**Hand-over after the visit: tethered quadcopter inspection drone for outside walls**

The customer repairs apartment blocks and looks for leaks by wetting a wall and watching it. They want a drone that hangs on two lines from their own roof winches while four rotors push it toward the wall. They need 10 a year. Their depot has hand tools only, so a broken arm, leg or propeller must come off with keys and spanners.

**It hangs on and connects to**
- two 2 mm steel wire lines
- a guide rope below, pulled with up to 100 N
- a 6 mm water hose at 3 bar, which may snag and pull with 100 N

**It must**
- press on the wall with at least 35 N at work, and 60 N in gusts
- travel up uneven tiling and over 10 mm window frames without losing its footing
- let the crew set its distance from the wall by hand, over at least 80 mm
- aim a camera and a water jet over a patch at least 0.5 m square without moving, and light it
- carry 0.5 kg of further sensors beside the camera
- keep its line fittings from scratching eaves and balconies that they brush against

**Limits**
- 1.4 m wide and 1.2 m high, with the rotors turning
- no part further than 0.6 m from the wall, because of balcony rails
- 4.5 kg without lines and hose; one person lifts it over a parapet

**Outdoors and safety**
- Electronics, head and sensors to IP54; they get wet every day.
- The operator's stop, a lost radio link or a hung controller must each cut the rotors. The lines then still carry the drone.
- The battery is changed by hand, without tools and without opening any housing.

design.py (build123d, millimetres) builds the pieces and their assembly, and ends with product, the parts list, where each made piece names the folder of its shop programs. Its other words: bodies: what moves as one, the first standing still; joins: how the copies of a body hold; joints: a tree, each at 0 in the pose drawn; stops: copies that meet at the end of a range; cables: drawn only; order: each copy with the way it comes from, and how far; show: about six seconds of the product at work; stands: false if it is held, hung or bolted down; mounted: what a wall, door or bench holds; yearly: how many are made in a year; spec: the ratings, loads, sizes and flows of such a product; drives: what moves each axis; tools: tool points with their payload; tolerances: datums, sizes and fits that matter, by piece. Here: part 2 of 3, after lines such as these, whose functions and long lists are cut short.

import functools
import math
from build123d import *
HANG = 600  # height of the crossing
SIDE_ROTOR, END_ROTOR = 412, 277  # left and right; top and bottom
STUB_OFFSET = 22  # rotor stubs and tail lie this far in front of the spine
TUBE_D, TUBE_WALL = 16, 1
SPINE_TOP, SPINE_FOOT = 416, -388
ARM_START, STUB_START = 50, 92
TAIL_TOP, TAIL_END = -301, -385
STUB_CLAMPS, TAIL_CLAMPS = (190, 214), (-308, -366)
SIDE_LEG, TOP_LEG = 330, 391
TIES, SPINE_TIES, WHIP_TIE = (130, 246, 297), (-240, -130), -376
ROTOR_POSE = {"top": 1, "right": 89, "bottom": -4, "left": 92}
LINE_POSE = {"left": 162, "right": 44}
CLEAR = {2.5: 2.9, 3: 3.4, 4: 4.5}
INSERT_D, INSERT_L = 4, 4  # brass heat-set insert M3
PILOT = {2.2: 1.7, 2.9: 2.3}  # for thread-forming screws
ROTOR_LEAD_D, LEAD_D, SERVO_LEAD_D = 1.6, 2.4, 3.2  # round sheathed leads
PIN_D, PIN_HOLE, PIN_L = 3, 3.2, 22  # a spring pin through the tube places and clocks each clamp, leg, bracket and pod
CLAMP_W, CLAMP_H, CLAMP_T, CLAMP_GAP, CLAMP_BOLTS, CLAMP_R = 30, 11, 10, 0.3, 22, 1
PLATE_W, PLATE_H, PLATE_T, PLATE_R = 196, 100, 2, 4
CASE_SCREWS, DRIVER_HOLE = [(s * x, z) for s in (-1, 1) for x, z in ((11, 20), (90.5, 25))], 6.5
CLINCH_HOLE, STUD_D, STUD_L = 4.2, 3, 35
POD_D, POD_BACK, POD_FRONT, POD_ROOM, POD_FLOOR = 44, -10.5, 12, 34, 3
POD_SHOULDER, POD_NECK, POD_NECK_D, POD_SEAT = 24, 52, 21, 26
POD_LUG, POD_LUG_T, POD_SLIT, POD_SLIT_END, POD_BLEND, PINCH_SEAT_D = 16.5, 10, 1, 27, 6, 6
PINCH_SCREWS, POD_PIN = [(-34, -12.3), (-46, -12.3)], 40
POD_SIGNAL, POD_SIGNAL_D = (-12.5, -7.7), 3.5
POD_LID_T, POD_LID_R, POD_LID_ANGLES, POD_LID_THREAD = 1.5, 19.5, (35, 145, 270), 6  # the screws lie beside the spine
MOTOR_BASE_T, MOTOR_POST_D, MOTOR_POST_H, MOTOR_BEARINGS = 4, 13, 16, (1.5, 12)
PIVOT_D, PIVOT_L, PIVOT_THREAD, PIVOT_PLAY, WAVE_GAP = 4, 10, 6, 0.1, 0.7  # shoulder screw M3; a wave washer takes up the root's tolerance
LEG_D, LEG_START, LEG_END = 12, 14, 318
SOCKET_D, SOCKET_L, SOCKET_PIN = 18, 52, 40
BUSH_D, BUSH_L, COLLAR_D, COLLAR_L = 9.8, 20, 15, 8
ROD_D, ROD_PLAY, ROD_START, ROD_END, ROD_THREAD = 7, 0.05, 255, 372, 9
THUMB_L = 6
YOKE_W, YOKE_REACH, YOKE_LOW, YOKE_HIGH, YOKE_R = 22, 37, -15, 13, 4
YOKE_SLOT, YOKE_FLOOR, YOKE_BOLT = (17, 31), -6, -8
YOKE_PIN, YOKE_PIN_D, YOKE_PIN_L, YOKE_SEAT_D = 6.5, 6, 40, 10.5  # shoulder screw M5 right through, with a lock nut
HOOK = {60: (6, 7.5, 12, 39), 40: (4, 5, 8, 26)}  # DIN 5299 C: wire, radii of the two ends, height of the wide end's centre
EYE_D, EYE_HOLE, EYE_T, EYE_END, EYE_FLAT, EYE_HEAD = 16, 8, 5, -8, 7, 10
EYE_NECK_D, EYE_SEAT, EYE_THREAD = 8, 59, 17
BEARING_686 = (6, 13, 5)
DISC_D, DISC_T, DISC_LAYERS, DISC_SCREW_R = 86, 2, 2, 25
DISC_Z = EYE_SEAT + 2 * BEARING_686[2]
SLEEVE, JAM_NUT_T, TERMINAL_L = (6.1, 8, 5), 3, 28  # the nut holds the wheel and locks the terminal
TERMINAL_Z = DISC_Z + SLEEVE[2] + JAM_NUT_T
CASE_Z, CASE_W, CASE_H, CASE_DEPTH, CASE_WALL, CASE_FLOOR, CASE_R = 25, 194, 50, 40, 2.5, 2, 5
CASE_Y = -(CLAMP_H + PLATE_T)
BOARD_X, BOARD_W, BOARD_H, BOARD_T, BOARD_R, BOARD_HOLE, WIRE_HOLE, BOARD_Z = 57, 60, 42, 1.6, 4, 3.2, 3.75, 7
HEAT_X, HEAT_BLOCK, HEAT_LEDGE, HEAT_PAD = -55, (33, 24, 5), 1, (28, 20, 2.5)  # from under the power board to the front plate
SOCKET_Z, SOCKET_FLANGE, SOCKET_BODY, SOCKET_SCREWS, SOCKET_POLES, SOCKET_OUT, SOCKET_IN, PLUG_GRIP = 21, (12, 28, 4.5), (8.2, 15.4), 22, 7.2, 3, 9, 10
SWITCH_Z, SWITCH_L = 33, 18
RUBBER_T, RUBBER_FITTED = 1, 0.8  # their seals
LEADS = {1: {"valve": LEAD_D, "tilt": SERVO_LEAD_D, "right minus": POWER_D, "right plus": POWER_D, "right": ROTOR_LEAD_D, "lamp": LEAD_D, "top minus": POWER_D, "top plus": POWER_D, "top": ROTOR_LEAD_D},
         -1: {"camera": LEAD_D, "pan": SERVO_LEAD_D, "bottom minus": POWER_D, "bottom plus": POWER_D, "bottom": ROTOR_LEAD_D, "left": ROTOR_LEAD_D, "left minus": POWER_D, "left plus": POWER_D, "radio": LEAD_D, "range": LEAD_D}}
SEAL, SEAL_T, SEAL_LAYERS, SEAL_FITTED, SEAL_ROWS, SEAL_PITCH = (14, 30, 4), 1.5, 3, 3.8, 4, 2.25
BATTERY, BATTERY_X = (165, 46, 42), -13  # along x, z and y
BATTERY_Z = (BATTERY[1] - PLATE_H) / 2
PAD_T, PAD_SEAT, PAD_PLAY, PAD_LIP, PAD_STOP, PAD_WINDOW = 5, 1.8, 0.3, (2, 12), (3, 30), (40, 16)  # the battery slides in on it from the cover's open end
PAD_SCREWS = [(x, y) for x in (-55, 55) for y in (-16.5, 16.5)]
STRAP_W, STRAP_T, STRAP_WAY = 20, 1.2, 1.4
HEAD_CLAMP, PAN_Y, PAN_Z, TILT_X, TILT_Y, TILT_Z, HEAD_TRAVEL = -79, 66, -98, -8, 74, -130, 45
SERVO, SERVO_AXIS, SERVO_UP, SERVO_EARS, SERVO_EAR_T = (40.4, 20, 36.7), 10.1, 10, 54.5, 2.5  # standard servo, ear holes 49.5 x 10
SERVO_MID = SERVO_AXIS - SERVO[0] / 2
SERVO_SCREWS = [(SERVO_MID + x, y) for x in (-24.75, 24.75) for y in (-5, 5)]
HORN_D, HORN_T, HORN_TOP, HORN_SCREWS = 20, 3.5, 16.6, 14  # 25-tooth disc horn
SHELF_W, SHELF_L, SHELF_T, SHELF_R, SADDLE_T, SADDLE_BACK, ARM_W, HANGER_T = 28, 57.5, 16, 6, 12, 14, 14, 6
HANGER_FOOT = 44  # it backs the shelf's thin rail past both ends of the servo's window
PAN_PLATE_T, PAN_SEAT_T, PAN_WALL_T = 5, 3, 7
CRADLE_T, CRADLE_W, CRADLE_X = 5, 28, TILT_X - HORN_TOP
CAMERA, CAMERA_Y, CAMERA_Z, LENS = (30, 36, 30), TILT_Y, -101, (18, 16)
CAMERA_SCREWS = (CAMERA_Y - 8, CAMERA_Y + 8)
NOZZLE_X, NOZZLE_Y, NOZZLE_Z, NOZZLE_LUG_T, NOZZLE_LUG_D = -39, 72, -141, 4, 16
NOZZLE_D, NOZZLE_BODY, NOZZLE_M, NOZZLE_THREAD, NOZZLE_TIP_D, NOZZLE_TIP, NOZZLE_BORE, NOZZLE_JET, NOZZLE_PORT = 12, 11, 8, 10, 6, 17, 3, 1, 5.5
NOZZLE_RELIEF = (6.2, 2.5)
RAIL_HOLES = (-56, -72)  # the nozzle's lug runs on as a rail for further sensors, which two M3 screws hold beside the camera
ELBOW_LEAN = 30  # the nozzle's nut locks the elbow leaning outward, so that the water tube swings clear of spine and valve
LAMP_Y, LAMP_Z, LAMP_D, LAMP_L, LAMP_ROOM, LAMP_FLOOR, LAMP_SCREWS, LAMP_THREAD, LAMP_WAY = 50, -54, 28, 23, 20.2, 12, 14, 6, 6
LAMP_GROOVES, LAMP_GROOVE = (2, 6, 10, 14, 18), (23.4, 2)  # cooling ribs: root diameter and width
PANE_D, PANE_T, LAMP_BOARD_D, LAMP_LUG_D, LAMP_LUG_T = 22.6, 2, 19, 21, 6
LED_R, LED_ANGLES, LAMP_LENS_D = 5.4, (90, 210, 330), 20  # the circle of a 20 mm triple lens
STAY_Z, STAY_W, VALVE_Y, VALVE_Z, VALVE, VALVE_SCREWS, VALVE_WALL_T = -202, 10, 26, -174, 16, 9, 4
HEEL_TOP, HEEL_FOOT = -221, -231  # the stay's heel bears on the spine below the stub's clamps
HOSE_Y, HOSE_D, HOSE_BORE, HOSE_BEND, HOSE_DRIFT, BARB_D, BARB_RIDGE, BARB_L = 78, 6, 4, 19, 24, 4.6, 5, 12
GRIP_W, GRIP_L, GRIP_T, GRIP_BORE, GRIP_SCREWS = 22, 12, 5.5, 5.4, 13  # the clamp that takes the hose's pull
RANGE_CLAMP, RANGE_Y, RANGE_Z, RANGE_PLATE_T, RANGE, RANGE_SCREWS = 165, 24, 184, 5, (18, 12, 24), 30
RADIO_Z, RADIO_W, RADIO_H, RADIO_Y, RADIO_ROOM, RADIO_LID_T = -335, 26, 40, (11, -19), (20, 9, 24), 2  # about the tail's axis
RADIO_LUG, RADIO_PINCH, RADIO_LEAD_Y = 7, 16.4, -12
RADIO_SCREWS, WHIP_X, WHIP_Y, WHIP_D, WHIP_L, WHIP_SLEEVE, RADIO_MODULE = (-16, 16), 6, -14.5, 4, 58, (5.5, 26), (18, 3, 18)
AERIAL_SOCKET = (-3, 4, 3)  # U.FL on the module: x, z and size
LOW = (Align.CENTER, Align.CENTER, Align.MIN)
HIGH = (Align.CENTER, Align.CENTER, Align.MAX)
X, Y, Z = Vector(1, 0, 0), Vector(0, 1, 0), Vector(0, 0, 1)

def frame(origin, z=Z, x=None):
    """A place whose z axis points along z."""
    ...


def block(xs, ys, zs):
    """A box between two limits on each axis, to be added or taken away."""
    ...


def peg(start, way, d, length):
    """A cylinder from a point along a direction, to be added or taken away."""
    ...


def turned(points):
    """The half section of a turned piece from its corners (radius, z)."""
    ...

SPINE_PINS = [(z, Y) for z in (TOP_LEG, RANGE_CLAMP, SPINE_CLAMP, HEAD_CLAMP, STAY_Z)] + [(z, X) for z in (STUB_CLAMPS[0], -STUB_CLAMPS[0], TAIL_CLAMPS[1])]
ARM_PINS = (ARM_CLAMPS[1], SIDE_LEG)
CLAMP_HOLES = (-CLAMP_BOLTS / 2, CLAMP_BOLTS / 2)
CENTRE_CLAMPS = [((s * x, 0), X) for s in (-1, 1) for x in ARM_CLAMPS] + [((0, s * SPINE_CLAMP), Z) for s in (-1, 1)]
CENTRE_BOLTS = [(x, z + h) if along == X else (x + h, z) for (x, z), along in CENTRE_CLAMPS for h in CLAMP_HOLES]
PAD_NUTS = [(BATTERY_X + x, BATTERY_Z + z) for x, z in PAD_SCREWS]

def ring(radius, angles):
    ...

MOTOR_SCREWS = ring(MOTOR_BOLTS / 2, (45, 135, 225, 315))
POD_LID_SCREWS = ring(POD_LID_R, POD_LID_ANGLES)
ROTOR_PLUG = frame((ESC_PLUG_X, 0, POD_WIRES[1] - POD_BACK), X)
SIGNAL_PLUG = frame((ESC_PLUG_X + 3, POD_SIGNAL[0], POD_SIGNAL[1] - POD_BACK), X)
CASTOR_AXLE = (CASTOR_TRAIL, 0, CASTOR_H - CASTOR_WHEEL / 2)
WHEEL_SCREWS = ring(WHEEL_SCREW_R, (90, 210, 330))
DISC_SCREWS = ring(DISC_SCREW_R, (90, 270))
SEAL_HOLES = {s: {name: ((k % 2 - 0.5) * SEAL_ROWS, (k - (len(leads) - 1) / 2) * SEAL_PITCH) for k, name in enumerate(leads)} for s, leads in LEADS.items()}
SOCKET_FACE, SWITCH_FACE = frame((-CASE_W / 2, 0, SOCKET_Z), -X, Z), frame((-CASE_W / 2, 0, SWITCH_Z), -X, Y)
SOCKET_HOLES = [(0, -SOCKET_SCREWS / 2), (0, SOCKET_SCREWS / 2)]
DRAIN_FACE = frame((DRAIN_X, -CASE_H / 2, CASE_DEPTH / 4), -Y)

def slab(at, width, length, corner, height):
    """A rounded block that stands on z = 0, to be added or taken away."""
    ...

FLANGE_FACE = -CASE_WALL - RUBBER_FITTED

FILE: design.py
def socket_flange_outline():
    with BuildSketch() as outline:
        RectangleRounded(*SOCKET_FLANGE[:2], 3)
        with Locations(*SOCKET_HOLES):
            Circle(1.25, mode=Mode.SUBTRACT)
    return outline.sketch


def make_battery_socket():
    """The wall's outer face is z = 0. The flange lies inside, so that the socket comes out with the power board."""
    with BuildPart() as socket:
        extrude(Pos(0, 0, FLANGE_FACE) * socket_flange_outline(), -SOCKET_FLANGE[2])
        add([peg((x, y, FLANGE_FACE - SOCKET_FLANGE[2]), Z, 2.5, 1) for x, y in SOCKET_HOLES])  # the threads are blind
        add(block(*((-size / 2, size / 2) for size in SOCKET_BODY), (-SOCKET_IN, SOCKET_OUT)))
        add(block((-3.4, 3.4), (-7, 7), (SOCKET_OUT - 8, SOCKET_OUT)), mode=Mode.SUBTRACT)
    return socket.part


def make_socket_gasket():
    with BuildPart() as gasket:
        with BuildSketch():
            add(socket_flange_outline())
            Rectangle(*SOCKET_BODY, mode=Mode.SUBTRACT)
        extrude(amount=RUBBER_T / 2, both=True)
    return gasket.part


def make_battery_plug():
    with BuildPart() as plug:
        add([block((-3.35, 3.35), (-6.95, 6.95), (SOCKET_OUT - 8, SOCKET_OUT)), block(*((-size / 2, size / 2) for size in SOCKET_BODY), (SOCKET_OUT, SOCKET_OUT + PLUG_GRIP))])
        fillet(plug.edges().filter_by(Axis.Z), 1)
    return plug.part


def make_arming_switch():
    with BuildPart() as switch:
        add([block((-6.5, 6.5), (-4, 4), (-13, -CASE_WALL)), block((-5, 5), (-0.4, 0.4), (-SWITCH_L, -13)), peg((0, 0, -CASE_WALL), Z, 6, 5 + CASE_WALL), peg((0, 0, 5), Z, 3, 9)])
    return switch.part


def lead_seal(side):
    """One of three layers that are squeezed between case and plate, where they close on the leads and grip them."""
    with BuildPart() as seal:  # a knife cut from each hole to the nearer side lets the lead in, and the squeeze shuts it
        with BuildSketch():
            RectangleRounded(*SEAL)
            for name, d in LEADS[side].items():
                with Locations(SEAL_HOLES[side][name]):
                    Circle(d / 2, mode=Mode.SUBTRACT)
        extrude(amount=SEAL_T)
    return seal.part


def make_right_lead_seal():
    return lead_seal(1)


def make_left_lead_seal():
    return lead_seal(-1)


def make_battery():
    with BuildPart() as battery:
        Box(*BATTERY, align=LOW)
        fillet(battery.edges().filter_by(Axis.X), 3)
        add(block((-BATTERY[0] / 2 - 14, -BATTERY[0] / 2), (-18, -17), (12, 30)))  # pull tab
    return battery.part


PAD_ENDS = (-BATTERY[0] / 2, BATTERY[0] / 2 + PAD_STOP[0])


def make_battery_pad():
    """A tray that is open toward -x."""
    inner, (lip, high) = BATTERY[1] / 2 + PAD_PLAY, PAD_LIP
    with BuildPart() as pad:
        add(block(PAD_ENDS, (-inner - lip, inner + lip), (0, PAD_T + high)))
        add(block((PAD_ENDS[0], BATTERY[0] / 2), (-inner, inner), (PAD_T, PAD_T + high)), mode=Mode.SUBTRACT)
        chamfer(pad.edges().filter_by(Axis.Z).group_by(Axis.X)[0].filter_by(lambda e: abs(e.center().Y) < inner + lip / 2), lip / 2)  # lead-in
        add(block((BATTERY[0] / 2, PAD_ENDS[1]), (-PAD_STOP[1] / 2, PAD_STOP[1] / 2), (0, PAD_T + BATTERY[2])))  # end stop
        add(block(PAD_ENDS, (-STRAP_W / 2 - 0.5, STRAP_W / 2 + 0.5), (0, STRAP_WAY)), mode=Mode.SUBTRACT)
        add([slab((k * (PAD_WINDOW[0] + 10), 0), *PAD_WINDOW, 3, PAD_T) for k in (-1, 0, 1)], mode=Mode.SUBTRACT)
        add([peg((x, y, z), Z, d, PAD_T - z) for x, y in PAD_SCREWS for z, d in ((0, CLEAR[3]), (PAD_SEAT, DRIVER_HOLE))], mode=Mode.SUBTRACT)
    return pad.part


def make_battery_strap():
    """Lengthwise round the battery and its tray; it opens at the cover's open end."""
    with BuildPart() as strap:
        with BuildSketch(Plane.XZ) as loop:
            with Locations((PAD_ENDS[0], STRAP_WAY)):
                Rectangle(PAD_ENDS[1] - PAD_ENDS[0], PAD_T + BATTERY[2] - STRAP_WAY, align=(Align.MIN, Align.MIN))
            inside = loop.face()
            offset(amount=STRAP_T)
            add(inside, mode=Mode.SUBTRACT)
        extrude(amount=STRAP_W / 2, both=True)
    return strap.part


# ================================================================ Head and sensors; x, y and z as on the robot
def saddle(z):
    """The printed half of a clamp on the wall's side of the spine."""
    with BuildPart() as part:
        add(block((-CLAMP_W / 2, CLAMP_W / 2), (CLAMP_GAP, SADDLE_BACK), (z - SADDLE_T / 2, z + SADDLE_T / 2)))
        fillet(part.edges().filter_by(Axis.Z).group_by(Axis.Y)[-1], 2)
        add(peg((0, 0, z - SADDLE_T), Z, TUBE_D, 2 * SADDLE_T), mode=Mode.SUBTRACT)
    return part.part


def saddle_holes(z):
    """The inserts go in from the wall's side, so that the screws draw them against their seats."""
    screws = [hole for x in CLAMP_HOLES for hole in (peg((x, 0, z), Y, CLEAR[3], SADDLE_BACK), peg((x, SADDLE_BACK - INSERT_L, z), Y, INSERT_D, SADDLE_BACK))]
    return [*screws, peg((0, 0, z), Y, PIN_HOLE, SADDLE_BACK - 2)]


PAN_PLACE = frame((0, PAN_Y, PAN_Z), -Z, -X)  # its long end points away from the camera
TILT_PLACE = frame((TILT_X, TILT_Y, TILT_Z), -X, Y)


def servo_seat(place, depth):
    """The window, the notch for the lead and the four pilot holes for a servo."""
    window = block((SERVO_AXIS - SERVO[0] - 0.4, SERVO_AXIS + 0.4), (-SERVO[1] / 2 - 0.4, SERVO[1] / 2 + 0.4), (-depth, 0))
    notch = block((SERVO_AXIS, SERVO_AXIS + 2.2), (-2.5, 2.5), (-depth, 0))
    return [place * cut for cut in (window, notch, *(peg((x, y, 0), -Z, PILOT[2.9], depth) for x, y in SERVO_SCREWS))]


def make_head_bracket():
    """The pan servo hangs from an arm that passes over the camera, so that pan and tilt are free together."""
    hanger, top = PAN_Y - SERVO[1] / 2 - 0.4, HEAD_CLAMP + SADDLE_T / 2
    with BuildPart() as bracket:
        add(saddle(HEAD_CLAMP))
        add([block((-ARM_W / 2, ARM_W / 2), (SADDLE_BACK, hanger), (top - SADDLE_T, top)), block((-ARM_W / 2, ARM_W / 2), (hanger - HANGER_T, hanger), (PAN_Z, top))])
        with BuildSketch(Plane.XY.offset(PAN_Z)):
            with Locations((-SERVO_MID, PAN_Y)):
                RectangleRounded(SHELF_L, SHELF_W, SHELF_R)
            with Locations((-SERVO_MID, hanger)):
                Rectangle(HANGER_FOOT, HANGER_T, align=(Align.CENTER, Align.MAX))
        extrude(amount=SHELF_T)
        add([block((-ARM_W / 2, ARM_W / 2), (LAMP_Y - LAMP_LUG_T, LAMP_Y), (top, LAMP_Z)), peg((0, LAMP_Y, LAMP_Z), -Y, LAMP_LUG_D, LAMP_LUG_T)])
        add([peg((x, LAMP_Y, LAMP_Z), -Y, d, LAMP_LUG_T) for x, d in ((-LAMP_SCREWS / 2, CLEAR[3]), (0, LAMP_WAY), (LAMP_SCREWS / 2, CLEAR[3]))], mode=Mode.SUBTRACT)
        add(servo_seat(PAN_PLACE, SHELF_T) + saddle_holes(HEAD_CLAMP), mode=Mode.SUBTRACT)
    return bracket.part


HORN_HOLES = [(0, -HORN_SCREWS / 2), (0, HORN_SCREWS / 2)]
TILT_HORN = TILT_PLACE * Rot(0, 0, 90)


def horn_seat(place, depth):
    return [place * peg((x, y, HORN_TOP), Z, d, depth) for (x, y), d in zip([(0, 0), *HORN_HOLES], (6.5, CLEAR[3], CLEAR[3]))]


def make_pan_yoke():
    top, middle = PAN_Z - HORN_TOP, TILT_Y + SERVO_MID
    with BuildPart() as yoke:
        with BuildSketch(Plane.YZ.offset(TILT_X)):
            with Locations((middle, top)):
                RectangleRounded(SERVO_EARS + 3, 2 * (top - TILT_Z), 4, align=(Align.CENTER, Align.MAX))
        extrude(amount=PAN_WALL_T)
        with BuildSketch(Plane.XY.offset(top)):
            Polygon((TILT_X, middle - 24), (2, middle - 24), (10, PAN_Y - 8), (10, PAN_Y + 8), (2, middle + 24), (TILT_X, middle + 24), align=None)
        extrude(amount=-PAN_PLATE_T)
        add(servo_seat(TILT_PLACE, PAN_WALL_T) + horn_seat(PAN_PLACE, PAN_PLATE_T), mode=Mode.SUBTRACT)
        add([PAN_PLACE * peg((x, y, HORN_TOP + PAN_SEAT_T), Z, 6.6, 2 * (top - TILT_Z)) for x, y in HORN_HOLES], mode=Mode.SUBTRACT)  # seats and way in for the screws' heads
    return yoke.part


def make_tilt_cradle():
    outer = CRADLE_X - CRADLE_T
    with BuildPart() as cradle:
        with BuildSketch(Plane.YZ.offset(outer)) as plate:
            corners = [(CRADLE_W / 4, NOZZLE_Z - NOZZLE_LUG_D / 2), (CRADLE_W / 2, TILT_Z - 4), (CRADLE_W / 2, CAMERA_Z + 7)]
            Polygon(*[(TILT_Y + y, z) for y, z in corners], *[(TILT_Y - y, z) for y, z in corners[::-1]], align=None)
            fillet(plate.vertices(), 4)
        extrude(amount=CRADLE_T)
        add([peg((RAIL_HOLES[1], NOZZLE_Y, NOZZLE_Z), Y, NOZZLE_LUG_D, NOZZLE_LUG_T), block((RAIL_HOLES[1], outer), (NOZZLE_Y, NOZZLE_Y + NOZZLE_LUG_T), (NOZZLE_Z - NOZZLE_LUG_D / 2, NOZZLE_Z + NOZZLE_LUG_D / 2))])
        add([peg((x, NOZZLE_Y, NOZZLE_Z), Y, d, NOZZLE_LUG_T) for x, d in ((NOZZLE_X, NOZZLE_M + 0.4), *((x, CLEAR[3]) for x in RAIL_HOLES))], mode=Mode.SUBTRACT)
        add([peg((outer, y, CAMERA_Z), X, CLEAR[3], CRADLE_T) for y in CAMERA_SCREWS] + horn_seat(TILT_HORN, CRADLE_T), mode=Mode.SUBTRACT)
    return cradle.part


def make_servo_case():
    down = SERVO_UP - SERVO[2]
    with BuildPart() as case:
        with Locations((SERVO_MID, 0, SERVO_UP)):
            Box(*SERVO, align=HIGH)
        fillet(case.edges().filter_by(Axis.Z), 1)
        for z in (-3, down + 7):  # seams between lid, middle and floor
            with BuildSketch(Plane((SERVO_MID, 0, z))):
                Rectangle(SERVO[0] + 1, SERVO[1] + 1)
                Rectangle(SERVO[0] - 0.6, SERVO[1] - 0.6, mode=Mode.SUBTRACT)
            extrude(amount=0.3, mode=Mode.SUBTRACT)
        with BuildSketch():
            with Locations((SERVO_MID, 0)):
                RectangleRounded(SERVO_EARS, SERVO[1], 1.6)
            with Locations(*SERVO_SCREWS):
                Circle(1.6, mode=Mode.SUBTRACT)  # brass eyelets
        extrude(amount=SERVO_EAR_T)
        add([peg((0, 0, SERVO_UP), Z, 13, 1.6), peg((-8, 0, SERVO_UP), Z, 10, 1.6)])
        add(peg((0, 0, SERVO_UP - 4), Z, 6, 6), mode=Mode.SUBTRACT)
    return case.part


def make_servo_horn():
    with BuildPart() as horn:
        add([peg((0, 0, SERVO_UP - 3.95), Z, 5.9, 7), peg((0, 0, HORN_TOP), -Z, 9, 4.6), peg((0, 0, HORN_TOP), -Z, HORN_D, HORN_T), peg((0, 0, HORN_TOP), Z, 5.5, 1.5)])
        add([peg((x, y, HORN_TOP), -Z, 3, HORN_T) for x, y in HORN_HOLES], mode=Mode.SUBTRACT)
    return horn.part


CAMERA_X = CRADLE_X - CRADLE_T - CAMERA[0] / 2
LENS_Y = CAMERA_Y + CAMERA[1] / 2


def make_camera():
    with BuildPart() as camera:
        with Locations((CAMERA_X, CAMERA_Y, CAMERA_Z)):
            Box(*CAMERA)
        fillet(camera.edges().filter_by(Axis.Y), 9)
        fillet(camera.faces().filter_by(Axis.Y).edges(), 2)
        add([peg((CRADLE_X - CRADLE_T, y, CAMERA_Z), -X, 3, 6) for y in CAMERA_SCREWS], mode=Mode.SUBTRACT)
    return camera.part


def make_camera_lens():
    r, length = LENS[0] / 2, LENS[1]
    with BuildPart() as lens:
        revolve(turned([(0, 0), (r - 2, 0), (r - 2, 4), (r, 5), (r, length), (r - 1.5, length), (r - 2.5, length - 2), (0, length - 1)]), Axis.Z)
    return lens.part


NOZZLE_PROFILE = [(NOZZLE_TIP_D / 2 - 1.5, NOZZLE_TIP), (NOZZLE_TIP_D / 2, NOZZLE_TIP - 3), (NOZZLE_TIP_D / 2, NOZZLE_THREAD + 1), (NOZZLE_M / 2, NOZZLE_THREAD), (NOZZLE_M / 2, 0), (NOZZLE_D / 2, 0),
                  (NOZZLE_D / 2, -NOZZLE_BODY)]


def make_nozzle():
    cone = NOZZLE_TIP - 3
    with BuildPart() as nozzle:
        revolve(turned([*NOZZLE_PROFILE, (2.5, -NOZZLE_BODY), (2.5, NOZZLE_PORT + 2 - NOZZLE_BODY), (2.1, NOZZLE_PORT + 2 - NOZZLE_BODY), (NOZZLE_BORE / 2, NOZZLE_PORT + 2.4 - NOZZLE_BODY), (NOZZLE_BORE / 2, cone - 0.6),
                        (NOZZLE_JET / 2, cone), (NOZZLE_JET / 2, NOZZLE_TIP)]), Axis.Z)
        add(make_ring(NOZZLE_RELIEF[0], NOZZLE_D, NOZZLE_RELIEF[1]), mode=Mode.SUBTRACT)  # relief for the M8 thread
    return nozzle.part


def make_nozzle_elbow():
    """Push-in elbow, M5 for 4 mm tube, which goes in from +x."""
    with BuildPart() as elbow:
        with BuildSketch():
            RegularPolygon(4, 6, major_radius=False)
        extrude(amount=4)
        add([peg((0, 0, -4), Z, 5, 4), peg((0, 0, 4), Z, 9, 12), peg((0, 0, 11.5), X, 8.6, 14), peg((14, 0, 11.5), X, 7, 2)])
        add([peg((0, 0, -4), Z, 2.5, 16), peg((0, 0, 11.5), X, 2.5, 16), peg((4, 0, 11.5), X, 4.1, 12)], mode=Mode.SUBTRACT)
    return elbow.part


LAMP_PROFILE = [(LAMP_D / 2, 0), (LAMP_D / 2, LAMP_L)]
PANE_SEAT = PANE_D + 0.4


def make_lamp_housing():
    with BuildPart() as housing:
        revolve(turned([(LAMP_WAY / 2, 0), *LAMP_PROFILE, (PANE_SEAT / 2, LAMP_L), (PANE_SEAT / 2, LAMP_L - PANE_T), (LAMP_ROOM / 2, LAMP_L - PANE_T), (LAMP_ROOM / 2, LAMP_FLOOR), (LAMP_WAY / 2, LAMP_FLOOR)]), Axis.Z)
        add([make_ring(LAMP_GROOVE[0], LAMP_D + 1, LAMP_GROOVE[1], z) for z in LAMP_GROOVES], mode=Mode.SUBTRACT)
        add([peg((s * LAMP_SCREWS / 2, 0, 0), Z, 3, LAMP_THREAD + 2) for s in (-1, 1)], mode=Mode.SUBTRACT)  # M3
    return housing.part


def make_lamp_board():
    with BuildPart() as part:
        Cylinder(LAMP_BOARD_D / 2, BOARD_T, align=LOW)
    return part.part


def make_lamp_lens():
    """It stands on the board on three legs, with a cone over each LED."""
    height = LAMP_L - PANE_T - LAMP_FLOOR - BOARD_T - 0.2
    with BuildPart() as lens:
        add(peg((0, 0, height), -Z, LAMP_LENS_D, 1.2))
        with Locations(*[(x, y, 1.2) for x, y in ring(LED_R, LED_ANGLES)]):
            Cone(3.2, 4.5, height - 2.4, align=LOW)
            Cylinder(2.6, 2, align=LOW, mode=Mode.SUBTRACT)
        add([peg((x, y, 0), Z, 1.4, height) for x, y in ring(LAMP_BOARD_D / 2 - 0.9, [a + 60 for a in LED_ANGLES])])
    return lens.part


def make_lamp_pane():
    with BuildPart() as pane:
        Cylinder(PANE_D / 2, PANE_T, align=LOW)
    return pane.part


VALVE_FACE, BARB_ROOT, GRIP_END = VALVE_Y - VALVE / 2, VALVE_Y + VALVE / 2, HOSE_Y - HOSE_BEND
VALVE_HOLES = (VALVE_Z - VALVE_SCREWS / 2, VALVE_Z + VALVE_SCREWS / 2)
GRIP_HOLES = [(s * GRIP_SCREWS / 2, GRIP_END - GRIP_L / 2) for s in (-1, 1)]


def grip_jaw(side, thickness):
    """The upper or the lower jaw of the hose's clamp."""
    with BuildPart() as jaw:
        add(block((-GRIP_W / 2, GRIP_W / 2), (GRIP_END - GRIP_L, GRIP_END), (VALVE_Z + side * CLAMP_GAP, VALVE_Z + side * thickness)))
        fillet(jaw.edges().filter_by(Axis.Z), 2)
        add(peg((0, GRIP_END, VALVE_Z), -Y, GRIP_BORE, GRIP_L), mode=Mode.SUBTRACT)
    return jaw.part


def make_hose_stay():
    """The hose comes up over a horn and through a clamp, which take its pull before it reaches the valve. The heel keeps that pull from prying the saddle open."""
    shelf, horn = VALVE_Z - VALVE / 2, HOSE_BEND - HOSE_D / 2
    with BuildPart() as stay:
        with BuildSketch(Plane.YZ):
            with BuildLine():
                arc = CenterArc((GRIP_END, VALVE_Z - HOSE_BEND), horn, 10, 80)
                Polyline(arc @ 1, (GRIP_END, shelf), (SADDLE_BACK, shelf), (SADDLE_BACK, HEEL_TOP), (0, HEEL_TOP), (0, HEEL_FOOT), (VALVE_FACE, HEEL_FOOT), (BARB_ROOT, STAY_Z - SADDLE_T / 2), arc @ 0)
            make_face()
        extrude(amount=STAY_W / 2, both=True)
        add(peg((0, 0, HEEL_FOOT), Z, TUBE_D, HEEL_TOP - HEEL_FOOT), mode=Mode.SUBTRACT)
        add([saddle(STAY_Z), grip_jaw(-1, VALVE / 2 + 1), block((-STAY_W / 2, STAY_W / 2), (VALVE_FACE - VALVE_WALL_T, VALVE_FACE), (shelf, shelf + VALVE))])
        add([peg((x, y, VALVE_Z), -Z, INSERT_D, INSERT_L + 3) for x, y in GRIP_HOLES], mode=Mode.SUBTRACT)
        add([peg((0, VALVE_FACE, z), -Y, CLEAR[3], VALVE_WALL_T) for z in VALVE_HOLES] + saddle_holes(STAY_Z), mode=Mode.SUBTRACT)
    return stay.part


def make_hose_clamp():
    with BuildPart() as clamp:
        add(grip_jaw(1, GRIP_T))
        add([peg((x, y, VALVE_Z), Z, CLEAR[3], GRIP_T) for x, y in GRIP_HOLES], mode=Mode.SUBTRACT)
    return clamp.part


def make_water_valve():
    """The hose comes to the barb from the wall's side; the tube to the nozzle leaves toward -x."""
    centre = Vector(0, VALVE_Y, VALVE_Z)
    with BuildPart() as valve:
        with Locations(centre):
            Box(VALVE, VALVE, VALVE)
        add([peg(centre, X, VALVE - 2, 32), peg(centre, Y, BARB_D, VALVE / 2 + BARB_L - 3), peg(centre, -X, 3, VALVE)])
        with Locations(frame((0, BARB_ROOT + BARB_L, VALVE_Z), Y)):
            Cone(BARB_RIDGE / 2, HOSE_BORE / 2, 3, align=HIGH)
        add([peg(centre, Y, 2.5, VALVE / 2 + BARB_L), peg(centre, -X, 2, VALVE)] + [peg((0, VALVE_FACE, z), Y, 3, 6) for z in VALVE_HOLES], mode=Mode.SUBTRACT)
    return valve.part


def make_hose():
    """The top length of the hose that comes up from the pump."""
    with BuildPart() as hose:
        with BuildLine(Plane.YZ):
            Line((BARB_ROOT, VALVE_Z), (GRIP_END, VALVE_Z))
            bend = CenterArc((GRIP_END, VALVE_Z - HOSE_BEND), HOSE_BEND, 90, -90)
            Spline(bend @ 1, (HOSE_Y + HOSE_DRIFT, -HANG), tangents=((0, -1), (0, -1)))
        with BuildSketch(Plane((0, BARB_ROOT, VALVE_Z), z_dir=Y)):
            Circle(HOSE_D / 2)
            Circle(HOSE_BORE / 2, mode=Mode.SUBTRACT)
        sweep()
    return hose.part


def make_hose_clip():
    return make_ring(HOSE_D - 0.2, HOSE_D + 1.2, 5)


RANGE_HOLES = (RANGE_Z - RANGE_SCREWS / 2, RANGE_Z + RANGE_SCREWS / 2)


def make_sensor_bracket():
    with BuildPart() as bracket:
        add(saddle(RANGE_CLAMP))
        add(block((-6, 6), (SADDLE_BACK, RANGE_Y), (RANGE_CLAMP - SADDLE_T / 2, RANGE_CLAMP + SADDLE_T / 2)))
        with BuildSketch(Plane.XZ.offset(-RANGE_Y)):
            with Locations((0, RANGE_Z)):
                SlotOverall(RANGE_SCREWS + 12, 12, rotation=90)
        extrude(amount=RANGE_PLATE_T)
        add([peg((0, RANGE_Y, z), -Y, PILOT[2.2], RANGE_PLATE_T + 1) for z in RANGE_HOLES] + saddle_holes(RANGE_CLAMP), mode=Mode.SUBTRACT)
    return bracket.part


def make_range_sensor():
    with BuildPart() as sensor:
        with BuildSketch(Plane.XZ.offset(-RANGE_Y)):
            with Locations((0, RANGE_Z)):
                RectangleRounded(RANGE[0], RANGE[2], 4)
        extrude(amount=-RANGE[1])
        with BuildSketch(Plane.XZ.offset(-RANGE_Y)):
            with Locations((0, RANGE_Z)):
                SlotOverall(RANGE_SCREWS + 7, 7, rotation=90)
        extrude(amount=-2)
        add([peg((0, RANGE_Y, z), Y, 2.4, 2) for z in RANGE_HOLES], mode=Mode.SUBTRACT)
        add([peg((0, RANGE_Y + RANGE[1], RANGE_Z + z), -Y, 9, 1) for z in (-5.5, 5.5)], mode=Mode.SUBTRACT)  # sender and receiver
    return sensor.part


RADIO_FLOOR = RADIO_Y[1] + RADIO_ROOM[1]


def make_radio_housing():
    """A slit collar on the tail, whose axis is z."""
    with BuildPart() as housing:
        add(block((-RADIO_W / 2, RADIO_W / 2), RADIO_Y, (-RADIO_H / 2, RADIO_H / 2)))
        fillet(housing.edges().filter_by(Axis.Z).group_by(Axis.Y)[-1], 6)
        with BuildSketch(Plane.XZ):  # pinch lug
            with Locations((RADIO_W / 2, 0)):
                RectangleRounded(2 * RADIO_LUG, 2 * RADIO_LUG, 4)
        extrude(amount=RADIO_LUG / 2, both=True)
        add([peg((0, 0, -RADIO_H), Z, TUBE_D + 0.2, 2 * RADIO_H), block((0, RADIO_W), (-0.6, 0.6), (-RADIO_H, RADIO_H)), peg((RADIO_PINCH, -RADIO_LUG, 0), Y, CLEAR[3], 2 * RADIO_LUG)], mode=Mode.SUBTRACT)
        add(block((-RADIO_ROOM[0] / 2, RADIO_ROOM[0] / 2), (RADIO_Y[1], RADIO_FLOOR), (-RADIO_ROOM[2] / 2, RADIO_ROOM[2] / 2)), mode=Mode.SUBTRACT)
        add([peg((0, RADIO_Y[1], z), Y, PILOT[2.2], 7) for z in RADIO_SCREWS], mode=Mode.SUBTRACT)
        add([peg((WHIP_X, WHIP_Y, 0), -Z, WHIP_D + 0.3, RADIO_H), peg((0, RADIO_LEAD_Y, 0), -X, LEAD_D + 0.2, RADIO_W)], mode=Mode.SUBTRACT)  # whip and lead
    return housing.part


def make_radio_lid():
    with BuildPart() as lid:
        add(block((-RADIO_W / 2, RADIO_W / 2), (RADIO_Y[1] - RADIO_LID_T, RADIO_Y[1]), (-RADIO_H / 2, RADIO_H / 2)))
        chamfer(lid.edges().group_by(Axis.Y)[0], 0.8)
        add([peg((0, RADIO_Y[1], z), -Y, 2.5, RADIO_LID_T) for z in RADIO_SCREWS], mode=Mode.SUBTRACT)
    return lid.part


def make_radio_module():
    w, t, h = RADIO_MODULE
    with BuildPart() as module:
        add(block((-w / 2, w / 2), (RADIO_FLOOR - t, RADIO_FLOOR), (-h / 2, h / 2)))
        x, z, size = AERIAL_SOCKET
        add(peg((x, RADIO_FLOOR - t, z), -Y, size, 2.5))
    return module.part


def make_whip():
    with BuildPart() as whip:
        add([peg((0, 0, 0), -Z, *WHIP_SLEEVE), peg((0, 0, 8), -Z, WHIP_D, 8 + WHIP_L)])
        fillet(whip.edges().group_by(Axis.Z)[0], 1.5)
    return whip.part


# ================================================================ Standard parts
def screw(d, length, head, height, dome, key):
    """ISO 7380 or ISO 4762; the head bears on z = 0."""
    with BuildPart() as part:
        revolve(turned([(0, -length), (d * 0.38, -length), (d / 2, d * 0.12 - length), (d / 2, 0), (head / 2, 0), (head / 2, height * (1 - dome)), (head / 2 * (1 - dome * 0.25), height * (1 - dome * 0.5)),
                        (head / 2 * (1 - dome * 0.6), height), (0, height)]), Axis.Z)
        with BuildSketch(Plane.XY.offset(height)):
            RegularPolygon(key / 2, 6, major_radius=False)
        extrude(amount=-height * 0.55, mode=Mode.SUBTRACT)
    return part.part


@functools.cache
def make_button_screw(d, length):
    return screw(d, length, {2.5: 4.7, 3: 5.7, 4: 7.6}[d], 0.55 * d, 0.85, {2.5: 1.5, 3: 2, 4: 2.5}[d])


@functools.cache
def make_cap_screw(d, length):
    return screw(d, length, {3: 5.5, 4: 7}[d], d, 0.1, {3: 2.5, 4: 3}[d])


@functools.cache
def make_tapping_screw(d, length):
    head, height = {2.2: (4.2, 1.83), 2.9: (5.5, 2.41)}[d]
    with BuildPart() as part:
        revolve(turned([(0, -length), (0.1 * d, -length), (d / 2, 0.8 * d - length), (d / 2, 0), (head / 2, 0), (head / 2, 0.58 * height), (head / 3, height), (0, height)]), Axis.Z)
        with Locations((0, 0, height)):
            Box(d, 0.22 * d, height, mode=Mode.SUBTRACT)
            Box(0.22 * d, d, height, mode=Mode.SUBTRACT)
    return part.part


@functools.cache
def make_nut(d, flats, height, collar=0):
    with BuildPart() as nut:
        with BuildSketch():
            RegularPolygon(flats / 2, 6, major_radius=False)
        extrude(amount=height)
        if collar:
            Cylinder(0.46 * flats, collar, align=LOW)
        Cylinder(d / 2, 3 * d, mode=Mode.SUBTRACT)
    return nut.part


@functools.cache
def make_ring(bore, outside, height, start=0):
    """A washer, a bearing's ring, an insert or a spring pin."""
    with BuildPart() as part:
        with BuildSketch(Plane.XY.offset(start)):
            Circle(outside / 2)
            Circle(bore / 2, mode=Mode.SUBTRACT)
        extrude(amount=height)
    return part.part


def make_clinch_nut():
    with BuildPart() as nut:
        revolve(turned([(1.5, -0.9), (CLINCH_HOLE / 2, -0.9), (CLINCH_HOLE / 2, 0), (3.15, 0), (3.15, 1.5), (1.5, 1.5)]), Axis.Z)
    return nut.part


def make_stud():
    with BuildPart() as stud:  # its head is pressed flush into the sheet
        Cylinder(STUD_D / 2, STUD_L, align=LOW)
        chamfer(stud.edges().group_by(Axis.Z)[-1], 0.35)
    return stud.part


def shoulder_screw(d, length, thread, neck, head, key):
    """The shoulder ends on z = 0; thread, neck and head are each a diameter and a length."""
    r, top = d / 2 - 0.01, length + head[1]
    with BuildPart() as part:
        revolve(turned([(0, -thread[1]), (0.4 * thread[0], -thread[1]), (thread[0] / 2, 0.1 * thread[0] - thread[1]), (thread[0] / 2, -neck[1]), (neck[0] / 2, -neck[1]), (neck[0] / 2, 0), (r, 0), (r, length),
                        (head[0] / 2, length), (head[0] / 2, top - 0.4), (head[0] / 2 - 0.4, top), (0, top)]), Axis.Z)
        with BuildSketch(Plane.XY.offset(top)):
            RegularPolygon(key / 2, 6, major_radius=False)
        extrude(amount=-head[1] / 2, mode=Mode.SUBTRACT)
    return part.part


def make_hook_pin():
    return shoulder_screw(YOKE_PIN_D, YOKE_PIN_L, (5, 9.5), (3.86, 2.4), (10, 4.5), 3)


def make_blade_screw():
    return shoulder_screw(PIVOT_D, PIVOT_L, (3, PIVOT_THREAD), (2.3, 1), (7, 3), 2)


def make_thumb_screw():
    with BuildPart() as part:
        revolve(turned([(0, -THUMB_L), (1.2, -THUMB_L), (1.5, 0.3 - THUMB_L), (1.5, 0), (3, 0), (3, 5), (6, 5), (6, 7.5), (0, 7.5)]), Axis.Z)
        with Locations((0, 0, 6.25)), PolarLocations(6, 24):
            Box(0.6, 0.6, 2.5, rotation=(0, 0, 45), mode=Mode.SUBTRACT)  # straight knurl
    return part.part


TIE_LEAD, WHIP_REACH = (TUBE_D + LEAD_D) / 2 + 0.1, math.hypot(WHIP_X, WHIP_Y)


def tie_loop(reach, d):
    """Round a tube along z and something thinner on its +x side."""
    r, small = TUBE_D / 2, d / 2
    lean = math.acos((r - small) / reach)
    with BuildSketch() as loop:
        for grow, mode in ((1, Mode.ADD), (0, Mode.SUBTRACT)):
            Circle(r + grow, mode=mode)
            with Locations((reach, 0)):
                Circle(small + grow, mode=mode)
            Polygon(*[(x + (size + grow) * math.cos(lean), s * (size + grow) * math.sin(lean)) for x, size, s in ((0, r, -1), (reach, small, -1), (reach, small, 1), (0, r, 1))], align=None, mode=mode)
    return loop.sketch


def make_cable_tie():
    with BuildPart() as tie:
        extrude(tie_loop(TIE_LEAD, LEAD_D + 0.4), 1.8, both=True)
        add(block((-TUBE_D / 2 - 4.5, -TUBE_D / 2 - 0.5), (-2.5, 2.5), (-2.8, 2.8)))  # the ratchet head
    return tie.part


def make_whip_tie():
    """It steadies the whip; its end is left long."""
    head = Vector(WHIP_REACH, -WHIP_SLEEVE[0] / 2 - 2.5, 0)
    with BuildPart() as tie:
        extrude(tie_loop(WHIP_REACH, WHIP_SLEEVE[0]), 1.8, both=True)
        with Locations(head):
            Box(5, 4, 5.6)
        add(frame(head, (-3, -4, -9)) * block((-1.8, 1.8), (-0.5, 0.5), (0, 40)))
    return tie.part


# ================================================================ Where everything goes, in the order of assembly
CROSSING = Location((0, 0, HANG))
PLACES, BODIES = {}, {"frame": []}
JOINS, JOINTS, STOPS, DRIVES, CABLES, ORDER = [], [], [], [], [], []
HERE = Location()


def spot(place, point=(0, 0, 0)):
    return [round(v, 4) for v in (CROSSING * place * Location(Vector(point))).position]


def way(place, direction=Z):
    return [round(v, 6) for v in (place * Location(Vector(direction))).position - place.position]


def put(piece, place=HERE, body="frame"):
    """Sets one copy of a piece, and gives its name."""
    PLACES.setdefault(piece, []).append(CROSSING * place)
    name = f"{piece}-{len(PLACES[piece])}"
    BODIES.setdefault(body, []).append(name)
    return name


def step(copies, source=None, travel=40, **more):
    return {"put": [copies] if isinstance(copies, str) else list(copies), **({"from": list(source), "travel": travel} if source is not None else {}), **more}


def fasten(piece, place, points, head, body="frame", travel=35):
    """The step that puts in screws, nuts or inserts at these points of a place, coming from the side of their heads."""
    return step([put(piece, place * frame(p, head), body) for p in points], way(place, head), travel)


def group(name, steps, source, travel):
    return [{"group": name, "steps": steps}, step("@" + name, source, travel)]


def join(how, first, *others):
    JOINS.extend([first, other, how] for other in others)


def hinge(name, on, place, point=(0, 0, 0), axis=Z, **more):
    JOINTS.append({"name": name, "type": "hinge", "on": on, "moves": name, "at": spot(place, point), "axis": way(place, axis), **more})


def half_place(at, along, out):
    """For a clamp half round a tube that runs along one direction, on the side of the other."""
    return frame(at, along, Vector(out).cross(Vector(along)))


def clamp_on(saddle_copy, tube_copy, at, along, screw_piece):
    """The steps that close a saddle on a tube with a clamp half from the front."""
    place = half_place(at, along, -Y)
    cap = put("Clamp half", place)
    join("clamp", tube_copy, cap, saddle_copy)
    return [step(cap, -Y, 20), fasten(screw_piece, place, [(x, CLAMP_H, 0) for x in CLAMP_HOLES], Y)]


def pin_through(places, *held):
    """The steps that drive a spring pin through a tube at each place, from the side that its direction points to."""
    steps = [step(put("Locating pin", frame(at, across)), across, PIN_L + 2) for at, across in places]
    for driven in steps:
        join("press", *driven["put"], *held)  # drawn as squeezed in its hole, without its slot
    return steps


def open_tube(piece, place):
    """Sets a tube with a grommet in its mouth, and gives its name and the steps."""
    copy, grommet = put(piece, place), put("Tube grommet", place)
    join("press", copy, grommet)
    return copy, [step(copy), step(grommet, way(place, -Z), 10)]


# ---- The cross between its two plates
FRONT_FACE = -CLAMP_H - PLATE_T
front_plate, back_plate = put("Centre plate", frame((0, -CLAMP_H, 0), -Y)), put("Back plate", frame((0, -FRONT_FACE, 0), -Y))

studs = step([put("Frame stud", frame((x, FRONT_FACE, z), Y)) for x, z in CENTRE_BOLTS], -Y)
clinch = fasten("Clinch nut", HERE, [(x, -CLAMP_H, z) for x, z in PAD_NUTS], Y)
join("press", front_plate, *studs["put"], *clinch["put"])
halves = {s: [put("Clamp half", half_place((x, 0, z), along, Y * s)) for (x, z), along in CENTRE_CLAMPS] for s in (1, -1)}
spine, arms = put("Spine", Pos(0, 0, SPINE_FOOT)), {}
ORDER += [step(front_plate), studs, clinch, step(halves[-1], Y), *group("spine", [step(spine)] + pin_through([(Z * z, across) for z, across in SPINE_PINS], spine), Y, 50)]
for side, s in (("left", -1), ("right", 1)):
    arms[side], steps = open_tube("Side arm", frame(X * s * ARM_START, X * s))
    ORDER += group(f"{side} arm", steps + pin_through([(X * s * x, Y) for x in ARM_PINS], arms[side]), Y, 50)
for k, carried in enumerate([arms["left"]] * 2 + [arms["right"]] * 2 + [spine] * 2):
    join("clamp", carried, halves[1][k], halves[-1][k])
ORDER += [step(halves[1], Y), step(back_plate, Y), fasten("Lock nut M3", HERE, [(x, -FRONT_FACE, z) for x, z in CENTRE_BOLTS], Y)]


# ---- Brackets on the spine
def on_spine(piece, z, more=lambda bracket: []):
    bracket = put(piece)
    inserts = fasten("Insert M3", HERE, [(x, SADDLE_BACK, z) for x in CLAMP_HOLES], Y, travel=6)
    join("press", bracket, *inserts["put"])  # knurled and melted in
    return [*group(piece.lower(), [step(bracket), inserts, *more(bracket)], Y, 60), *clamp_on(bracket, spine, (0, 0, z), Z, "Screw M3x25")]


def servo(name, place, horn_place, on):
    case, horn = put("Servo case", place, on), put("Servo horn", horn_place, name)
    hinge(name, on, place, range=[-HEAD_TRAVEL, HEAD_TRAVEL])
    DRIVES.append({"joint": name, "by": [case, horn], "rated": 0.65, "peak": 2, "speed": 375})
    return [step([case, horn], way(place), 45), fasten("Tapping screw 2.9x9.5", place, [(x, y, SERVO_EAR_T) for x, y in SERVO_SCREWS], Z, on, 12)]


NOZZLE_PLACE = frame((NOZZLE_X, NOZZLE_Y, NOZZLE_Z), Y)
ELBOW_PLACE = frame((NOZZLE_X, NOZZLE_Y - NOZZLE_BODY, NOZZLE_Z), -Y, -Z) * Rot(0, 0, -ELBOW_LEAN)
LAMP_PLACE = frame((0, LAMP_Y, LAMP_Z), Y)


def head(bracket):
    housing, lamp_board, pane = put("Lamp housing", LAMP_PLACE), put("Lamp board", LAMP_PLACE * Pos(0, 0, LAMP_FLOOR)), put("Lamp pane", LAMP_PLACE * Pos(0, 0, LAMP_L - PANE_T))
    bush, optic = put("Lamp grommet", LAMP_PLACE), put("Lamp lens", LAMP_PLACE * Pos(0, 0, LAMP_FLOOR + BOARD_T))
    join("glue", housing, lamp_board, optic, pane)  # neutral-cure silicone, of a heat-conducting grade under the board
    join("press", housing, bush)
    camera, lens = put("Camera", HERE, "tilt"), put("Camera lens", frame((CAMERA_X, LENS_Y, CAMERA_Z), Y), "tilt")
    cradle = [step(put("Tilt cradle", HERE, "tilt")), step([camera, lens], -X), fasten("Screw M3x8", HERE, [(CRADLE_X, y, CAMERA_Z) for y in CAMERA_SCREWS], X, "tilt")]
    return [step(housing, Y), step(bush, Y), fasten("Screw M3x10", LAMP_PLACE, [(s * LAMP_SCREWS / 2, 0, -LAMP_LUG_T) for s in (-1, 1)], -Z), step(lamp_board, Y), step(optic, Y), step(pane, Y),
            *servo("pan", PAN_PLACE, PAN_PLACE, "frame"), step(put("Pan yoke", HERE, "pan"), -Z), fasten("Screw M3x6", PAN_PLACE, [(x, y, HORN_TOP + PAN_SEAT_T) for x, y in HORN_HOLES], Z, "pan"),
            *servo("tilt", TILT_PLACE, TILT_HORN, "pan"), *group("cradle", cradle, -X, 30), fasten("Screw M3x8", TILT_HORN, [(x, y, HORN_TOP + CRADLE_T) for x, y in HORN_HOLES], Z, "tilt"),
            step(put("Nozzle", NOZZLE_PLACE, "tilt"), -Y), fasten("Nozzle nut", NOZZLE_PLACE, [(0, 0, NOZZLE_LUG_T)], Z, "tilt"), step(put("Nozzle elbow", ELBOW_PLACE, "tilt"), -Y, 8)]


def water_supply(stay):
    valve, hose, clip, clamp = put("Water valve"), put("Hose"), put("Hose clip", frame((0, BARB_ROOT + 2, VALVE_Z), Y)), put("Hose clamp")
    inserts = fasten("Insert M3", HERE, [(x, y, VALVE_Z - CLAMP_GAP) for x, y in GRIP_HOLES], Z, travel=6)
    join("press", stay, *inserts["put"])
    join("press", hose, valve)
    join("crimp", clip, hose)
    join("clamp", hose, stay, clamp)
    return [inserts, *group("valve", [step(valve), *group("hose", [step(hose), step(clip, -Y, 12)], Y, 16)], Z, 20), fasten("Screw M3x8", HERE, [(0, VALVE_FACE - VALVE_WALL_T, z) for z in VALVE_HOLES], -Y),
            step(clamp, Z, 20), fasten("Screw M3x10", HERE, [(x, y, VALVE_Z + GRIP_T) for x, y in GRIP_HOLES], Z)]


ORDER += on_spine("Head bracket", HEAD_CLAMP, head)
ORDER += on_spine("Hose stay", STAY_Z, water_supply)
ORDER += on_spine("Sensor bracket", RANGE_CLAMP, lambda bracket: [step(put("Range sensor"), Y), fasten("Tapping screw 2.2x6.5", HERE, [(0, RANGE_Y + 2, z) for z in RANGE_HOLES], Y)])

# ---- Pods, each with its motor and speed controller
PODS = {"top": frame((0, -STUB_OFFSET, END_ROTOR), -Y, Z), "right": frame((SIDE_ROTOR, 0, 0), -Y, X), "bottom": frame((0, -STUB_OFFSET, -END_ROTOR), -Y, -Z), "left": frame((-SIDE_ROTOR, 0, 0), -Y, -X)}
ROTORS = {side: frame(place.position - Y * POD_FRONT, -Y) * Rot(0, 0, ROTOR_POSE[side]) for side, place in PODS.items()}


def pod_on(side, tube_copy):
    place, rotor = PODS[side], f"{side} rotor"
    seat = place * Pos(0, 0, POD_FRONT)
    pod, lid, esc = put("Motor pod", place), put("Pod lid", place * Pos(0, 0, POD_BACK - POD_LID_T)), put("Speed controller", place * Pos(0, 0, POD_BACK))
    base, stator, bell = put("Motor base", seat), put("Motor stator", seat), put("Motor bell", ROTORS[side], rotor)
    motor = [base, stator, put("Motor windings", seat), *(put("Motor bearing", seat * Pos(0, 0, z)) for z in MOTOR_BEARINGS), bell, put("Motor magnets", ROTORS[side], rotor)]
    sleeve = put("Lead sleeve", place * frame((-POD_SHOULDER, *POD_SIGNAL), X))
    plugs = [put(piece, place * Pos(0, 0, POD_BACK) * socket) for piece, socket in (("Rotor plug", ROTOR_PLUG), ("Signal plug", SIGNAL_PLUG))]
    join("press", pod, sleeve)
    join("press", esc, *plugs)  # held by their sprung contacts and pulled by hand
    join("glue", lid, esc)
    join("clamp", pod, tube_copy)
    hinge(rotor, "frame", seat)
    DRIVES.append({"joint": rotor, "by": [base, bell], "rated": 0.35, "peak": 0.43, "speed": 33000})  # 330 rpm/V at 12 A and 15 A; 5500 rpm
    steps = [step(pod), step(sleeve, way(place, X), 16), step(motor, -Y), fasten("Screw M3x6", place, [(x, y, POD_FRONT - POD_FLOOR) for x, y in MOTOR_SCREWS], -Z), *group(f"{side} pod lid", [step(lid), step(esc, -Y), step(plugs, way(place, -X), 10)], Y, 20),
             fasten("Screw M2.5x6", place, [(x, y, POD_BACK - POD_LID_T) for x, y in POD_LID_SCREWS], -Z)]
    pin = pin_through([((place * Pos(-POD_PIN, 0, 0)).position, -Y)], pod, tube_copy)
    return [*group(f"{side} pod", steps, way(place, X), 40), *pin, fasten("Cap screw M3x10", place, [(x, y, POD_LUG_T / 2) for x, y in PINCH_SCREWS], Z)]


def beside_spine(name, steps, tube_copy, heights):
    """Twin clamps hold a short tube in front of the spine."""
    sides = {s: [put("Twin clamp half", half_place((0, -STUB_OFFSET / 2, z), Z, X * s)) for z in heights] for s in (-1, 1)}
    for held in (spine, tube_copy):
        join("clamp", held, *sides[-1], *sides[1])
    return [step(sides[-1], -X), *group(name, steps, X, 80), step(sides[1], X), fasten("Screw M3x28", HERE, [(-CLAMP_H, -STUB_OFFSET / 2, z) for z in heights], -X),
            fasten("Lock nut M3", HERE, [(CLAMP_H, -STUB_OFFSET / 2, z) for z in heights], X)]


for side, s in (("top", 1), ("bottom", -1)):
    stub, steps = open_tube("Rotor stub", frame((0, -STUB_OFFSET, s * STUB_START), Z * s))
    steps += pin_through([((0, -STUB_OFFSET, s * STUB_CLAMPS[0]), X)], stub) + pod_on(side, stub)
    ORDER += beside_spine(f"{side} stub", steps, stub, [s * z for z in STUB_CLAMPS])
for side, arm in arms.items():
    ORDER += pod_on(side, arm)

# ---- The yokes with the guard wheels and the rope on their hooks, and the tail
TOP_YOKE, FOOT_YOKE = Pos(0, 0, SPINE_TOP), frame((0, 0, SPINE_FOOT), -Z, -X)
SLOT_MIDDLE = sum(YOKE_SLOT) / 2


def plug_in(place, tube_copy):
    plug = put("Crush plug", place)
    join("glue", tube_copy, plug)
    return step(plug, way(place))


def hook_in(eye, catch, place, size, down, push, lock=None):
    """The step that hangs an eye in a hook's wide end, past the gate, which is unlocked and pushed in."""
    wire, small, big, high = HOOK[size]
    lean = math.degrees(math.atan2(big - small, high - small + wire / 2))
    aside = {catch: way(place, -X * push), **({lock: way(place, -X * push - Z * down)} if lock else {})}
    return step(eye, turn={"at": spot(place, (small - big, 0, high)), "axis": way(place, Y), "angle": 90 + lean}, path=[way(place, -Z * down), way(place, X * 30)], aside=aside)


def hook_place(line, size, pin_d, wide_end_first=False):
    """For a hook that hangs on a pin at the origin of a line's place, and lies along its z."""
    wire, small, big, high = HOOK[size]
    centres = [Vector(0, 0, small - wire / 2), Vector(small - big, 0, high)][:: -1 if wide_end_first else 1]
    slack = (big if wide_end_first else small) - wire / 2 - pin_d / 2
    along = centres[1] - centres[0]
    return line * Pos(0, 0, slack) * frame(centres[0], along, Y.cross(along)).inverse(), slack + along.length


LINES = {}


def guard_wheel(side, y):
    angle = math.radians(LINE_POSE[side])
    along = Vector(math.cos(angle), 0, math.sin(angle))
    line, body, wheel = TOP_YOKE * frame((0, y, YOKE_PIN), along, Y.cross(along)), f"{side} hook", f"{side} guard wheel"
    place, reach = hook_place(line, 60, YOKE_PIN_D)
    wire, small, big, high = HOOK[60]
    eye = LINES[side] = line * Pos(0, 0, reach + math.sqrt((big - wire / 2) ** 2 - (EYE_T / 2) ** 2) + EYE_HOLE / 2)
    snap, catch, lock = (put(piece, place, body) for piece in ("Line hook", "Line hook gate", "Line hook lock"))
    pin = put("Eye pin", eye, body)
    hub, face = put("Guard hub", eye * Pos(0, 0, DISC_Z), wheel), eye * Pos(0, 0, DISC_Z)
    bearings = [[put("Bearing outer ring", eye * Pos(0, 0, z), wheel), put("Bearing inner ring", eye * Pos(0, 0, z), body)] for z in (EYE_SEAT, EYE_SEAT + BEARING_686[2])]
    join("linked", snap, pin)
    hinge(body, "frame", line, axis=Y, slack=True)
    hinge(wheel, body, eye)
    out = way(eye)
    discs, top = [step(put("Guard disc", face * Pos(0, 0, k * DISC_T), wheel), out) for k in range(DISC_LAYERS)], DISC_LAYERS * DISC_T
    guard = [step(hub), *(step(pair, out, 20) for pair in bearings), *discs, fasten("Screw M2.5x8", face, [(x, y, top) for x, y in WHEEL_SCREWS], Z, wheel),
             fasten("Screw M3x10", face, [(x, y, 0) for x, y in DISC_SCREWS], -Z, wheel), fasten("Lock nut M3", face, [(x, y, top) for x, y in DISC_SCREWS], Z, wheel)]
    steps = [step([snap, catch, lock]), hook_in(pin, catch, place, 60, 9.5, 10.5, lock), *group(wheel, guard, out, 40), step(put("Distance sleeve", face, body), out), fasten("Jam nut", face, [(0, 0, SLEEVE[2])], Z, body),
             step(put("Line terminal", eye * Pos(0, 0, TERMINAL_Z), body), out)]
    return group(body, steps, out, 40)


def end_yoke(place, hooks):
    """The steps that set a yoke on an end of the spine and hang the hooks on its pin."""
    return [plug_in(place, spine), step(put("Line yoke", place), way(place)), fasten("Screw M4x28", place, [(-YOKE_W / 2, 0, YOKE_BOLT)], -X), fasten("Lock nut M4", place, [(YOKE_W / 2, 0, YOKE_BOLT)], X),
            *hooks, fasten("Hook pin", place, [(0, YOKE_REACH, YOKE_PIN)], -Y, travel=60),
            fasten("Washer M5", place, [(0, YOKE_REACH, YOKE_PIN)], Y), fasten("Lock nut M5", place, [(0, YOKE_REACH + 1, YOKE_PIN)], Y)]


# The rope pulls right below the lines, so that it doesn't lift the top castor. Its yoke goes on before the tail and the whip, which stand behind the pin.
ROPE_LINE = FOOT_YOKE * Pos(0, SLOT_MIDDLE, YOKE_PIN)
place, ROPE_REACH = hook_place(ROPE_LINE, 40, YOKE_PIN_D, True)
snap, catch = put("Rope hook", place, "rope hook"), put("Rope hook gate", place, "rope hook")
hinge("rope hook", "frame", ROPE_LINE, axis=Y, slack=True)
ORDER += end_yoke(FOOT_YOKE, [step([snap, catch], -Z)])

tail, radio = put("Tail", frame((0, -STUB_OFFSET, TAIL_END), Z, Y)), Pos(0, -STUB_OFFSET, RADIO_Z)
housing, module, whip = put("Radio housing", radio), put("Radio module", radio), put("Whip", radio * Pos(WHIP_X, WHIP_Y, -RADIO_H / 2))
tail_cap, whip_tie = put("Tube cap", frame((0, -STUB_OFFSET, TAIL_TOP), -Z)), put("Whip tie", frame((0, -STUB_OFFSET, WHIP_TIE), Z, (WHIP_X, WHIP_Y, 0)))
join("press", tail, tail_cap)
join("tie", whip_tie, tail, whip)
join("glue", housing, module, whip)
join("clamp", housing, tail)
ORDER += beside_spine("tail", [step(tail), *pin_through([((0, -STUB_OFFSET, TAIL_CLAMPS[1]), X)], tail), step(housing, Z, 70), step(tail_cap, Z, 12),
                               fasten("Screw M3x12", radio, [(RADIO_PINCH, -RADIO_LUG / 2, 0)], -Y), fasten("Lock nut M3", radio, [(RADIO_PINCH, RADIO_LUG / 2, 0)], Y),
                               step(module, -Y), step(whip, -Z), step(put("Radio lid", radio), -Y),
                               fasten("Tapping screw 2.2x6.5", radio, [(0, RADIO_Y[1] - RADIO_LID_T, z) for z in RADIO_SCREWS], -Y)], tail, TAIL_CLAMPS)
ORDER += end_yoke(TOP_YOKE, [*guard_wheel("left", SLOT_MIDDLE + 3.3), *guard_wheel("right", SLOT_MIDDLE - 3.3)])


# ---- Legs
def leg(side, at, along, carrier):
    place, slide, swivel, roll = frame(at, Y, Y.cross(along)), f"{side} leg rod", f"{side} castor", f"{side} castor wheel"
    foot, tip = frame(Vector(at) + Y * ROD_END, Y, -Z), frame(Vector(at) + Y * LEG_END, Y, (X - Z).normalized())
    socket, leg_tube, bush, rod = put("Leg socket", place), put("Leg tube", place * Pos(0, 0, LEG_START)), put("Leg bush", tip), put("Leg rod", place * Pos(0, 0, ROD_START), slide)
    pin, thumb = put("Spring pin", place * frame((0, 0, SOCKET_PIN), X)), put("Thumb screw", tip * frame(((ROD_D - ROD_PLAY) / 2 + THUMB_L, 0, COLLAR_L / 2), X))
    stop, stem = fasten("Stop washer", place, [(0, 0, ROD_START)], -Z, slide), put("Castor stem", foot, slide)
    join("glue", leg_tube, bush)
    join("press", pin, socket, leg_tube)  # drawn as squeezed in its hole, without its slot
    limits = [LEG_END + COLLAR_L - ROD_END, LEG_END - BUSH_L - ROD_START]
    # the loosened rod can also turn, which changes nothing
    JOINTS.append({"name": slide, "type": "slide", "on": "frame", "moves": slide, "at": spot(tip), "axis": list(Y), "range": limits, "holds_by": [thumb, rod]})
    STOPS.extend({"joint": slide, "at": limit, "between": [copy, bush]} for limit, copy in zip(limits, (stem, stop["put"][0])))
    hinge(swivel, slide, foot, holds_by="load")
    hinge(roll, swivel, foot, CASTOR_AXLE, Y)
    end = [step(bush), step(rod, Y, 80), stop, fasten("Screw M4x8", place, [(0, 0, ROD_START - 0.8)], -Z, slide), step([stem, put("Castor fork", foot, swivel), put("Castor wheel", foot, roll)], Y), step(thumb, way(tip, X))]
    steps = [step(socket), step(leg_tube, Y, 50), step(pin, way(place, X)), *group(f"{side} leg end", end, Y, 80)]
    return [*group(f"{side} leg", steps, Y, 30), *clamp_on(socket, carrier, at, along, "Screw M3x20")]


ORDER += leg("top", (0, 0, TOP_LEG), Z, spine) + leg("left", (-SIDE_LEG, 0, 0), X, arms["left"]) + leg("right", (SIDE_LEG, 0, 0), X, arms["right"])

# ---- Case, battery and cover
CASE = frame((0, CASE_Y, CASE_Z), -Y)
CONTROL, POWER = CASE * Pos(BOARD_X, 0, BOARD_Z), CASE * Pos(-BOARD_X, 0, BOARD_Z) * Rot(0, 0, 180)
SOCKET, SWITCH, TRAY = CASE * SOCKET_FACE, CASE * SWITCH_FACE, frame((BATTERY_X, FRONT_FACE, BATTERY_Z), -Y)
case, heat_block, drain = put("Case", CASE), put("Heat block", CASE * Pos(HEAT_X, 0)), put("Drain plug", CASE * DRAIN_FACE)
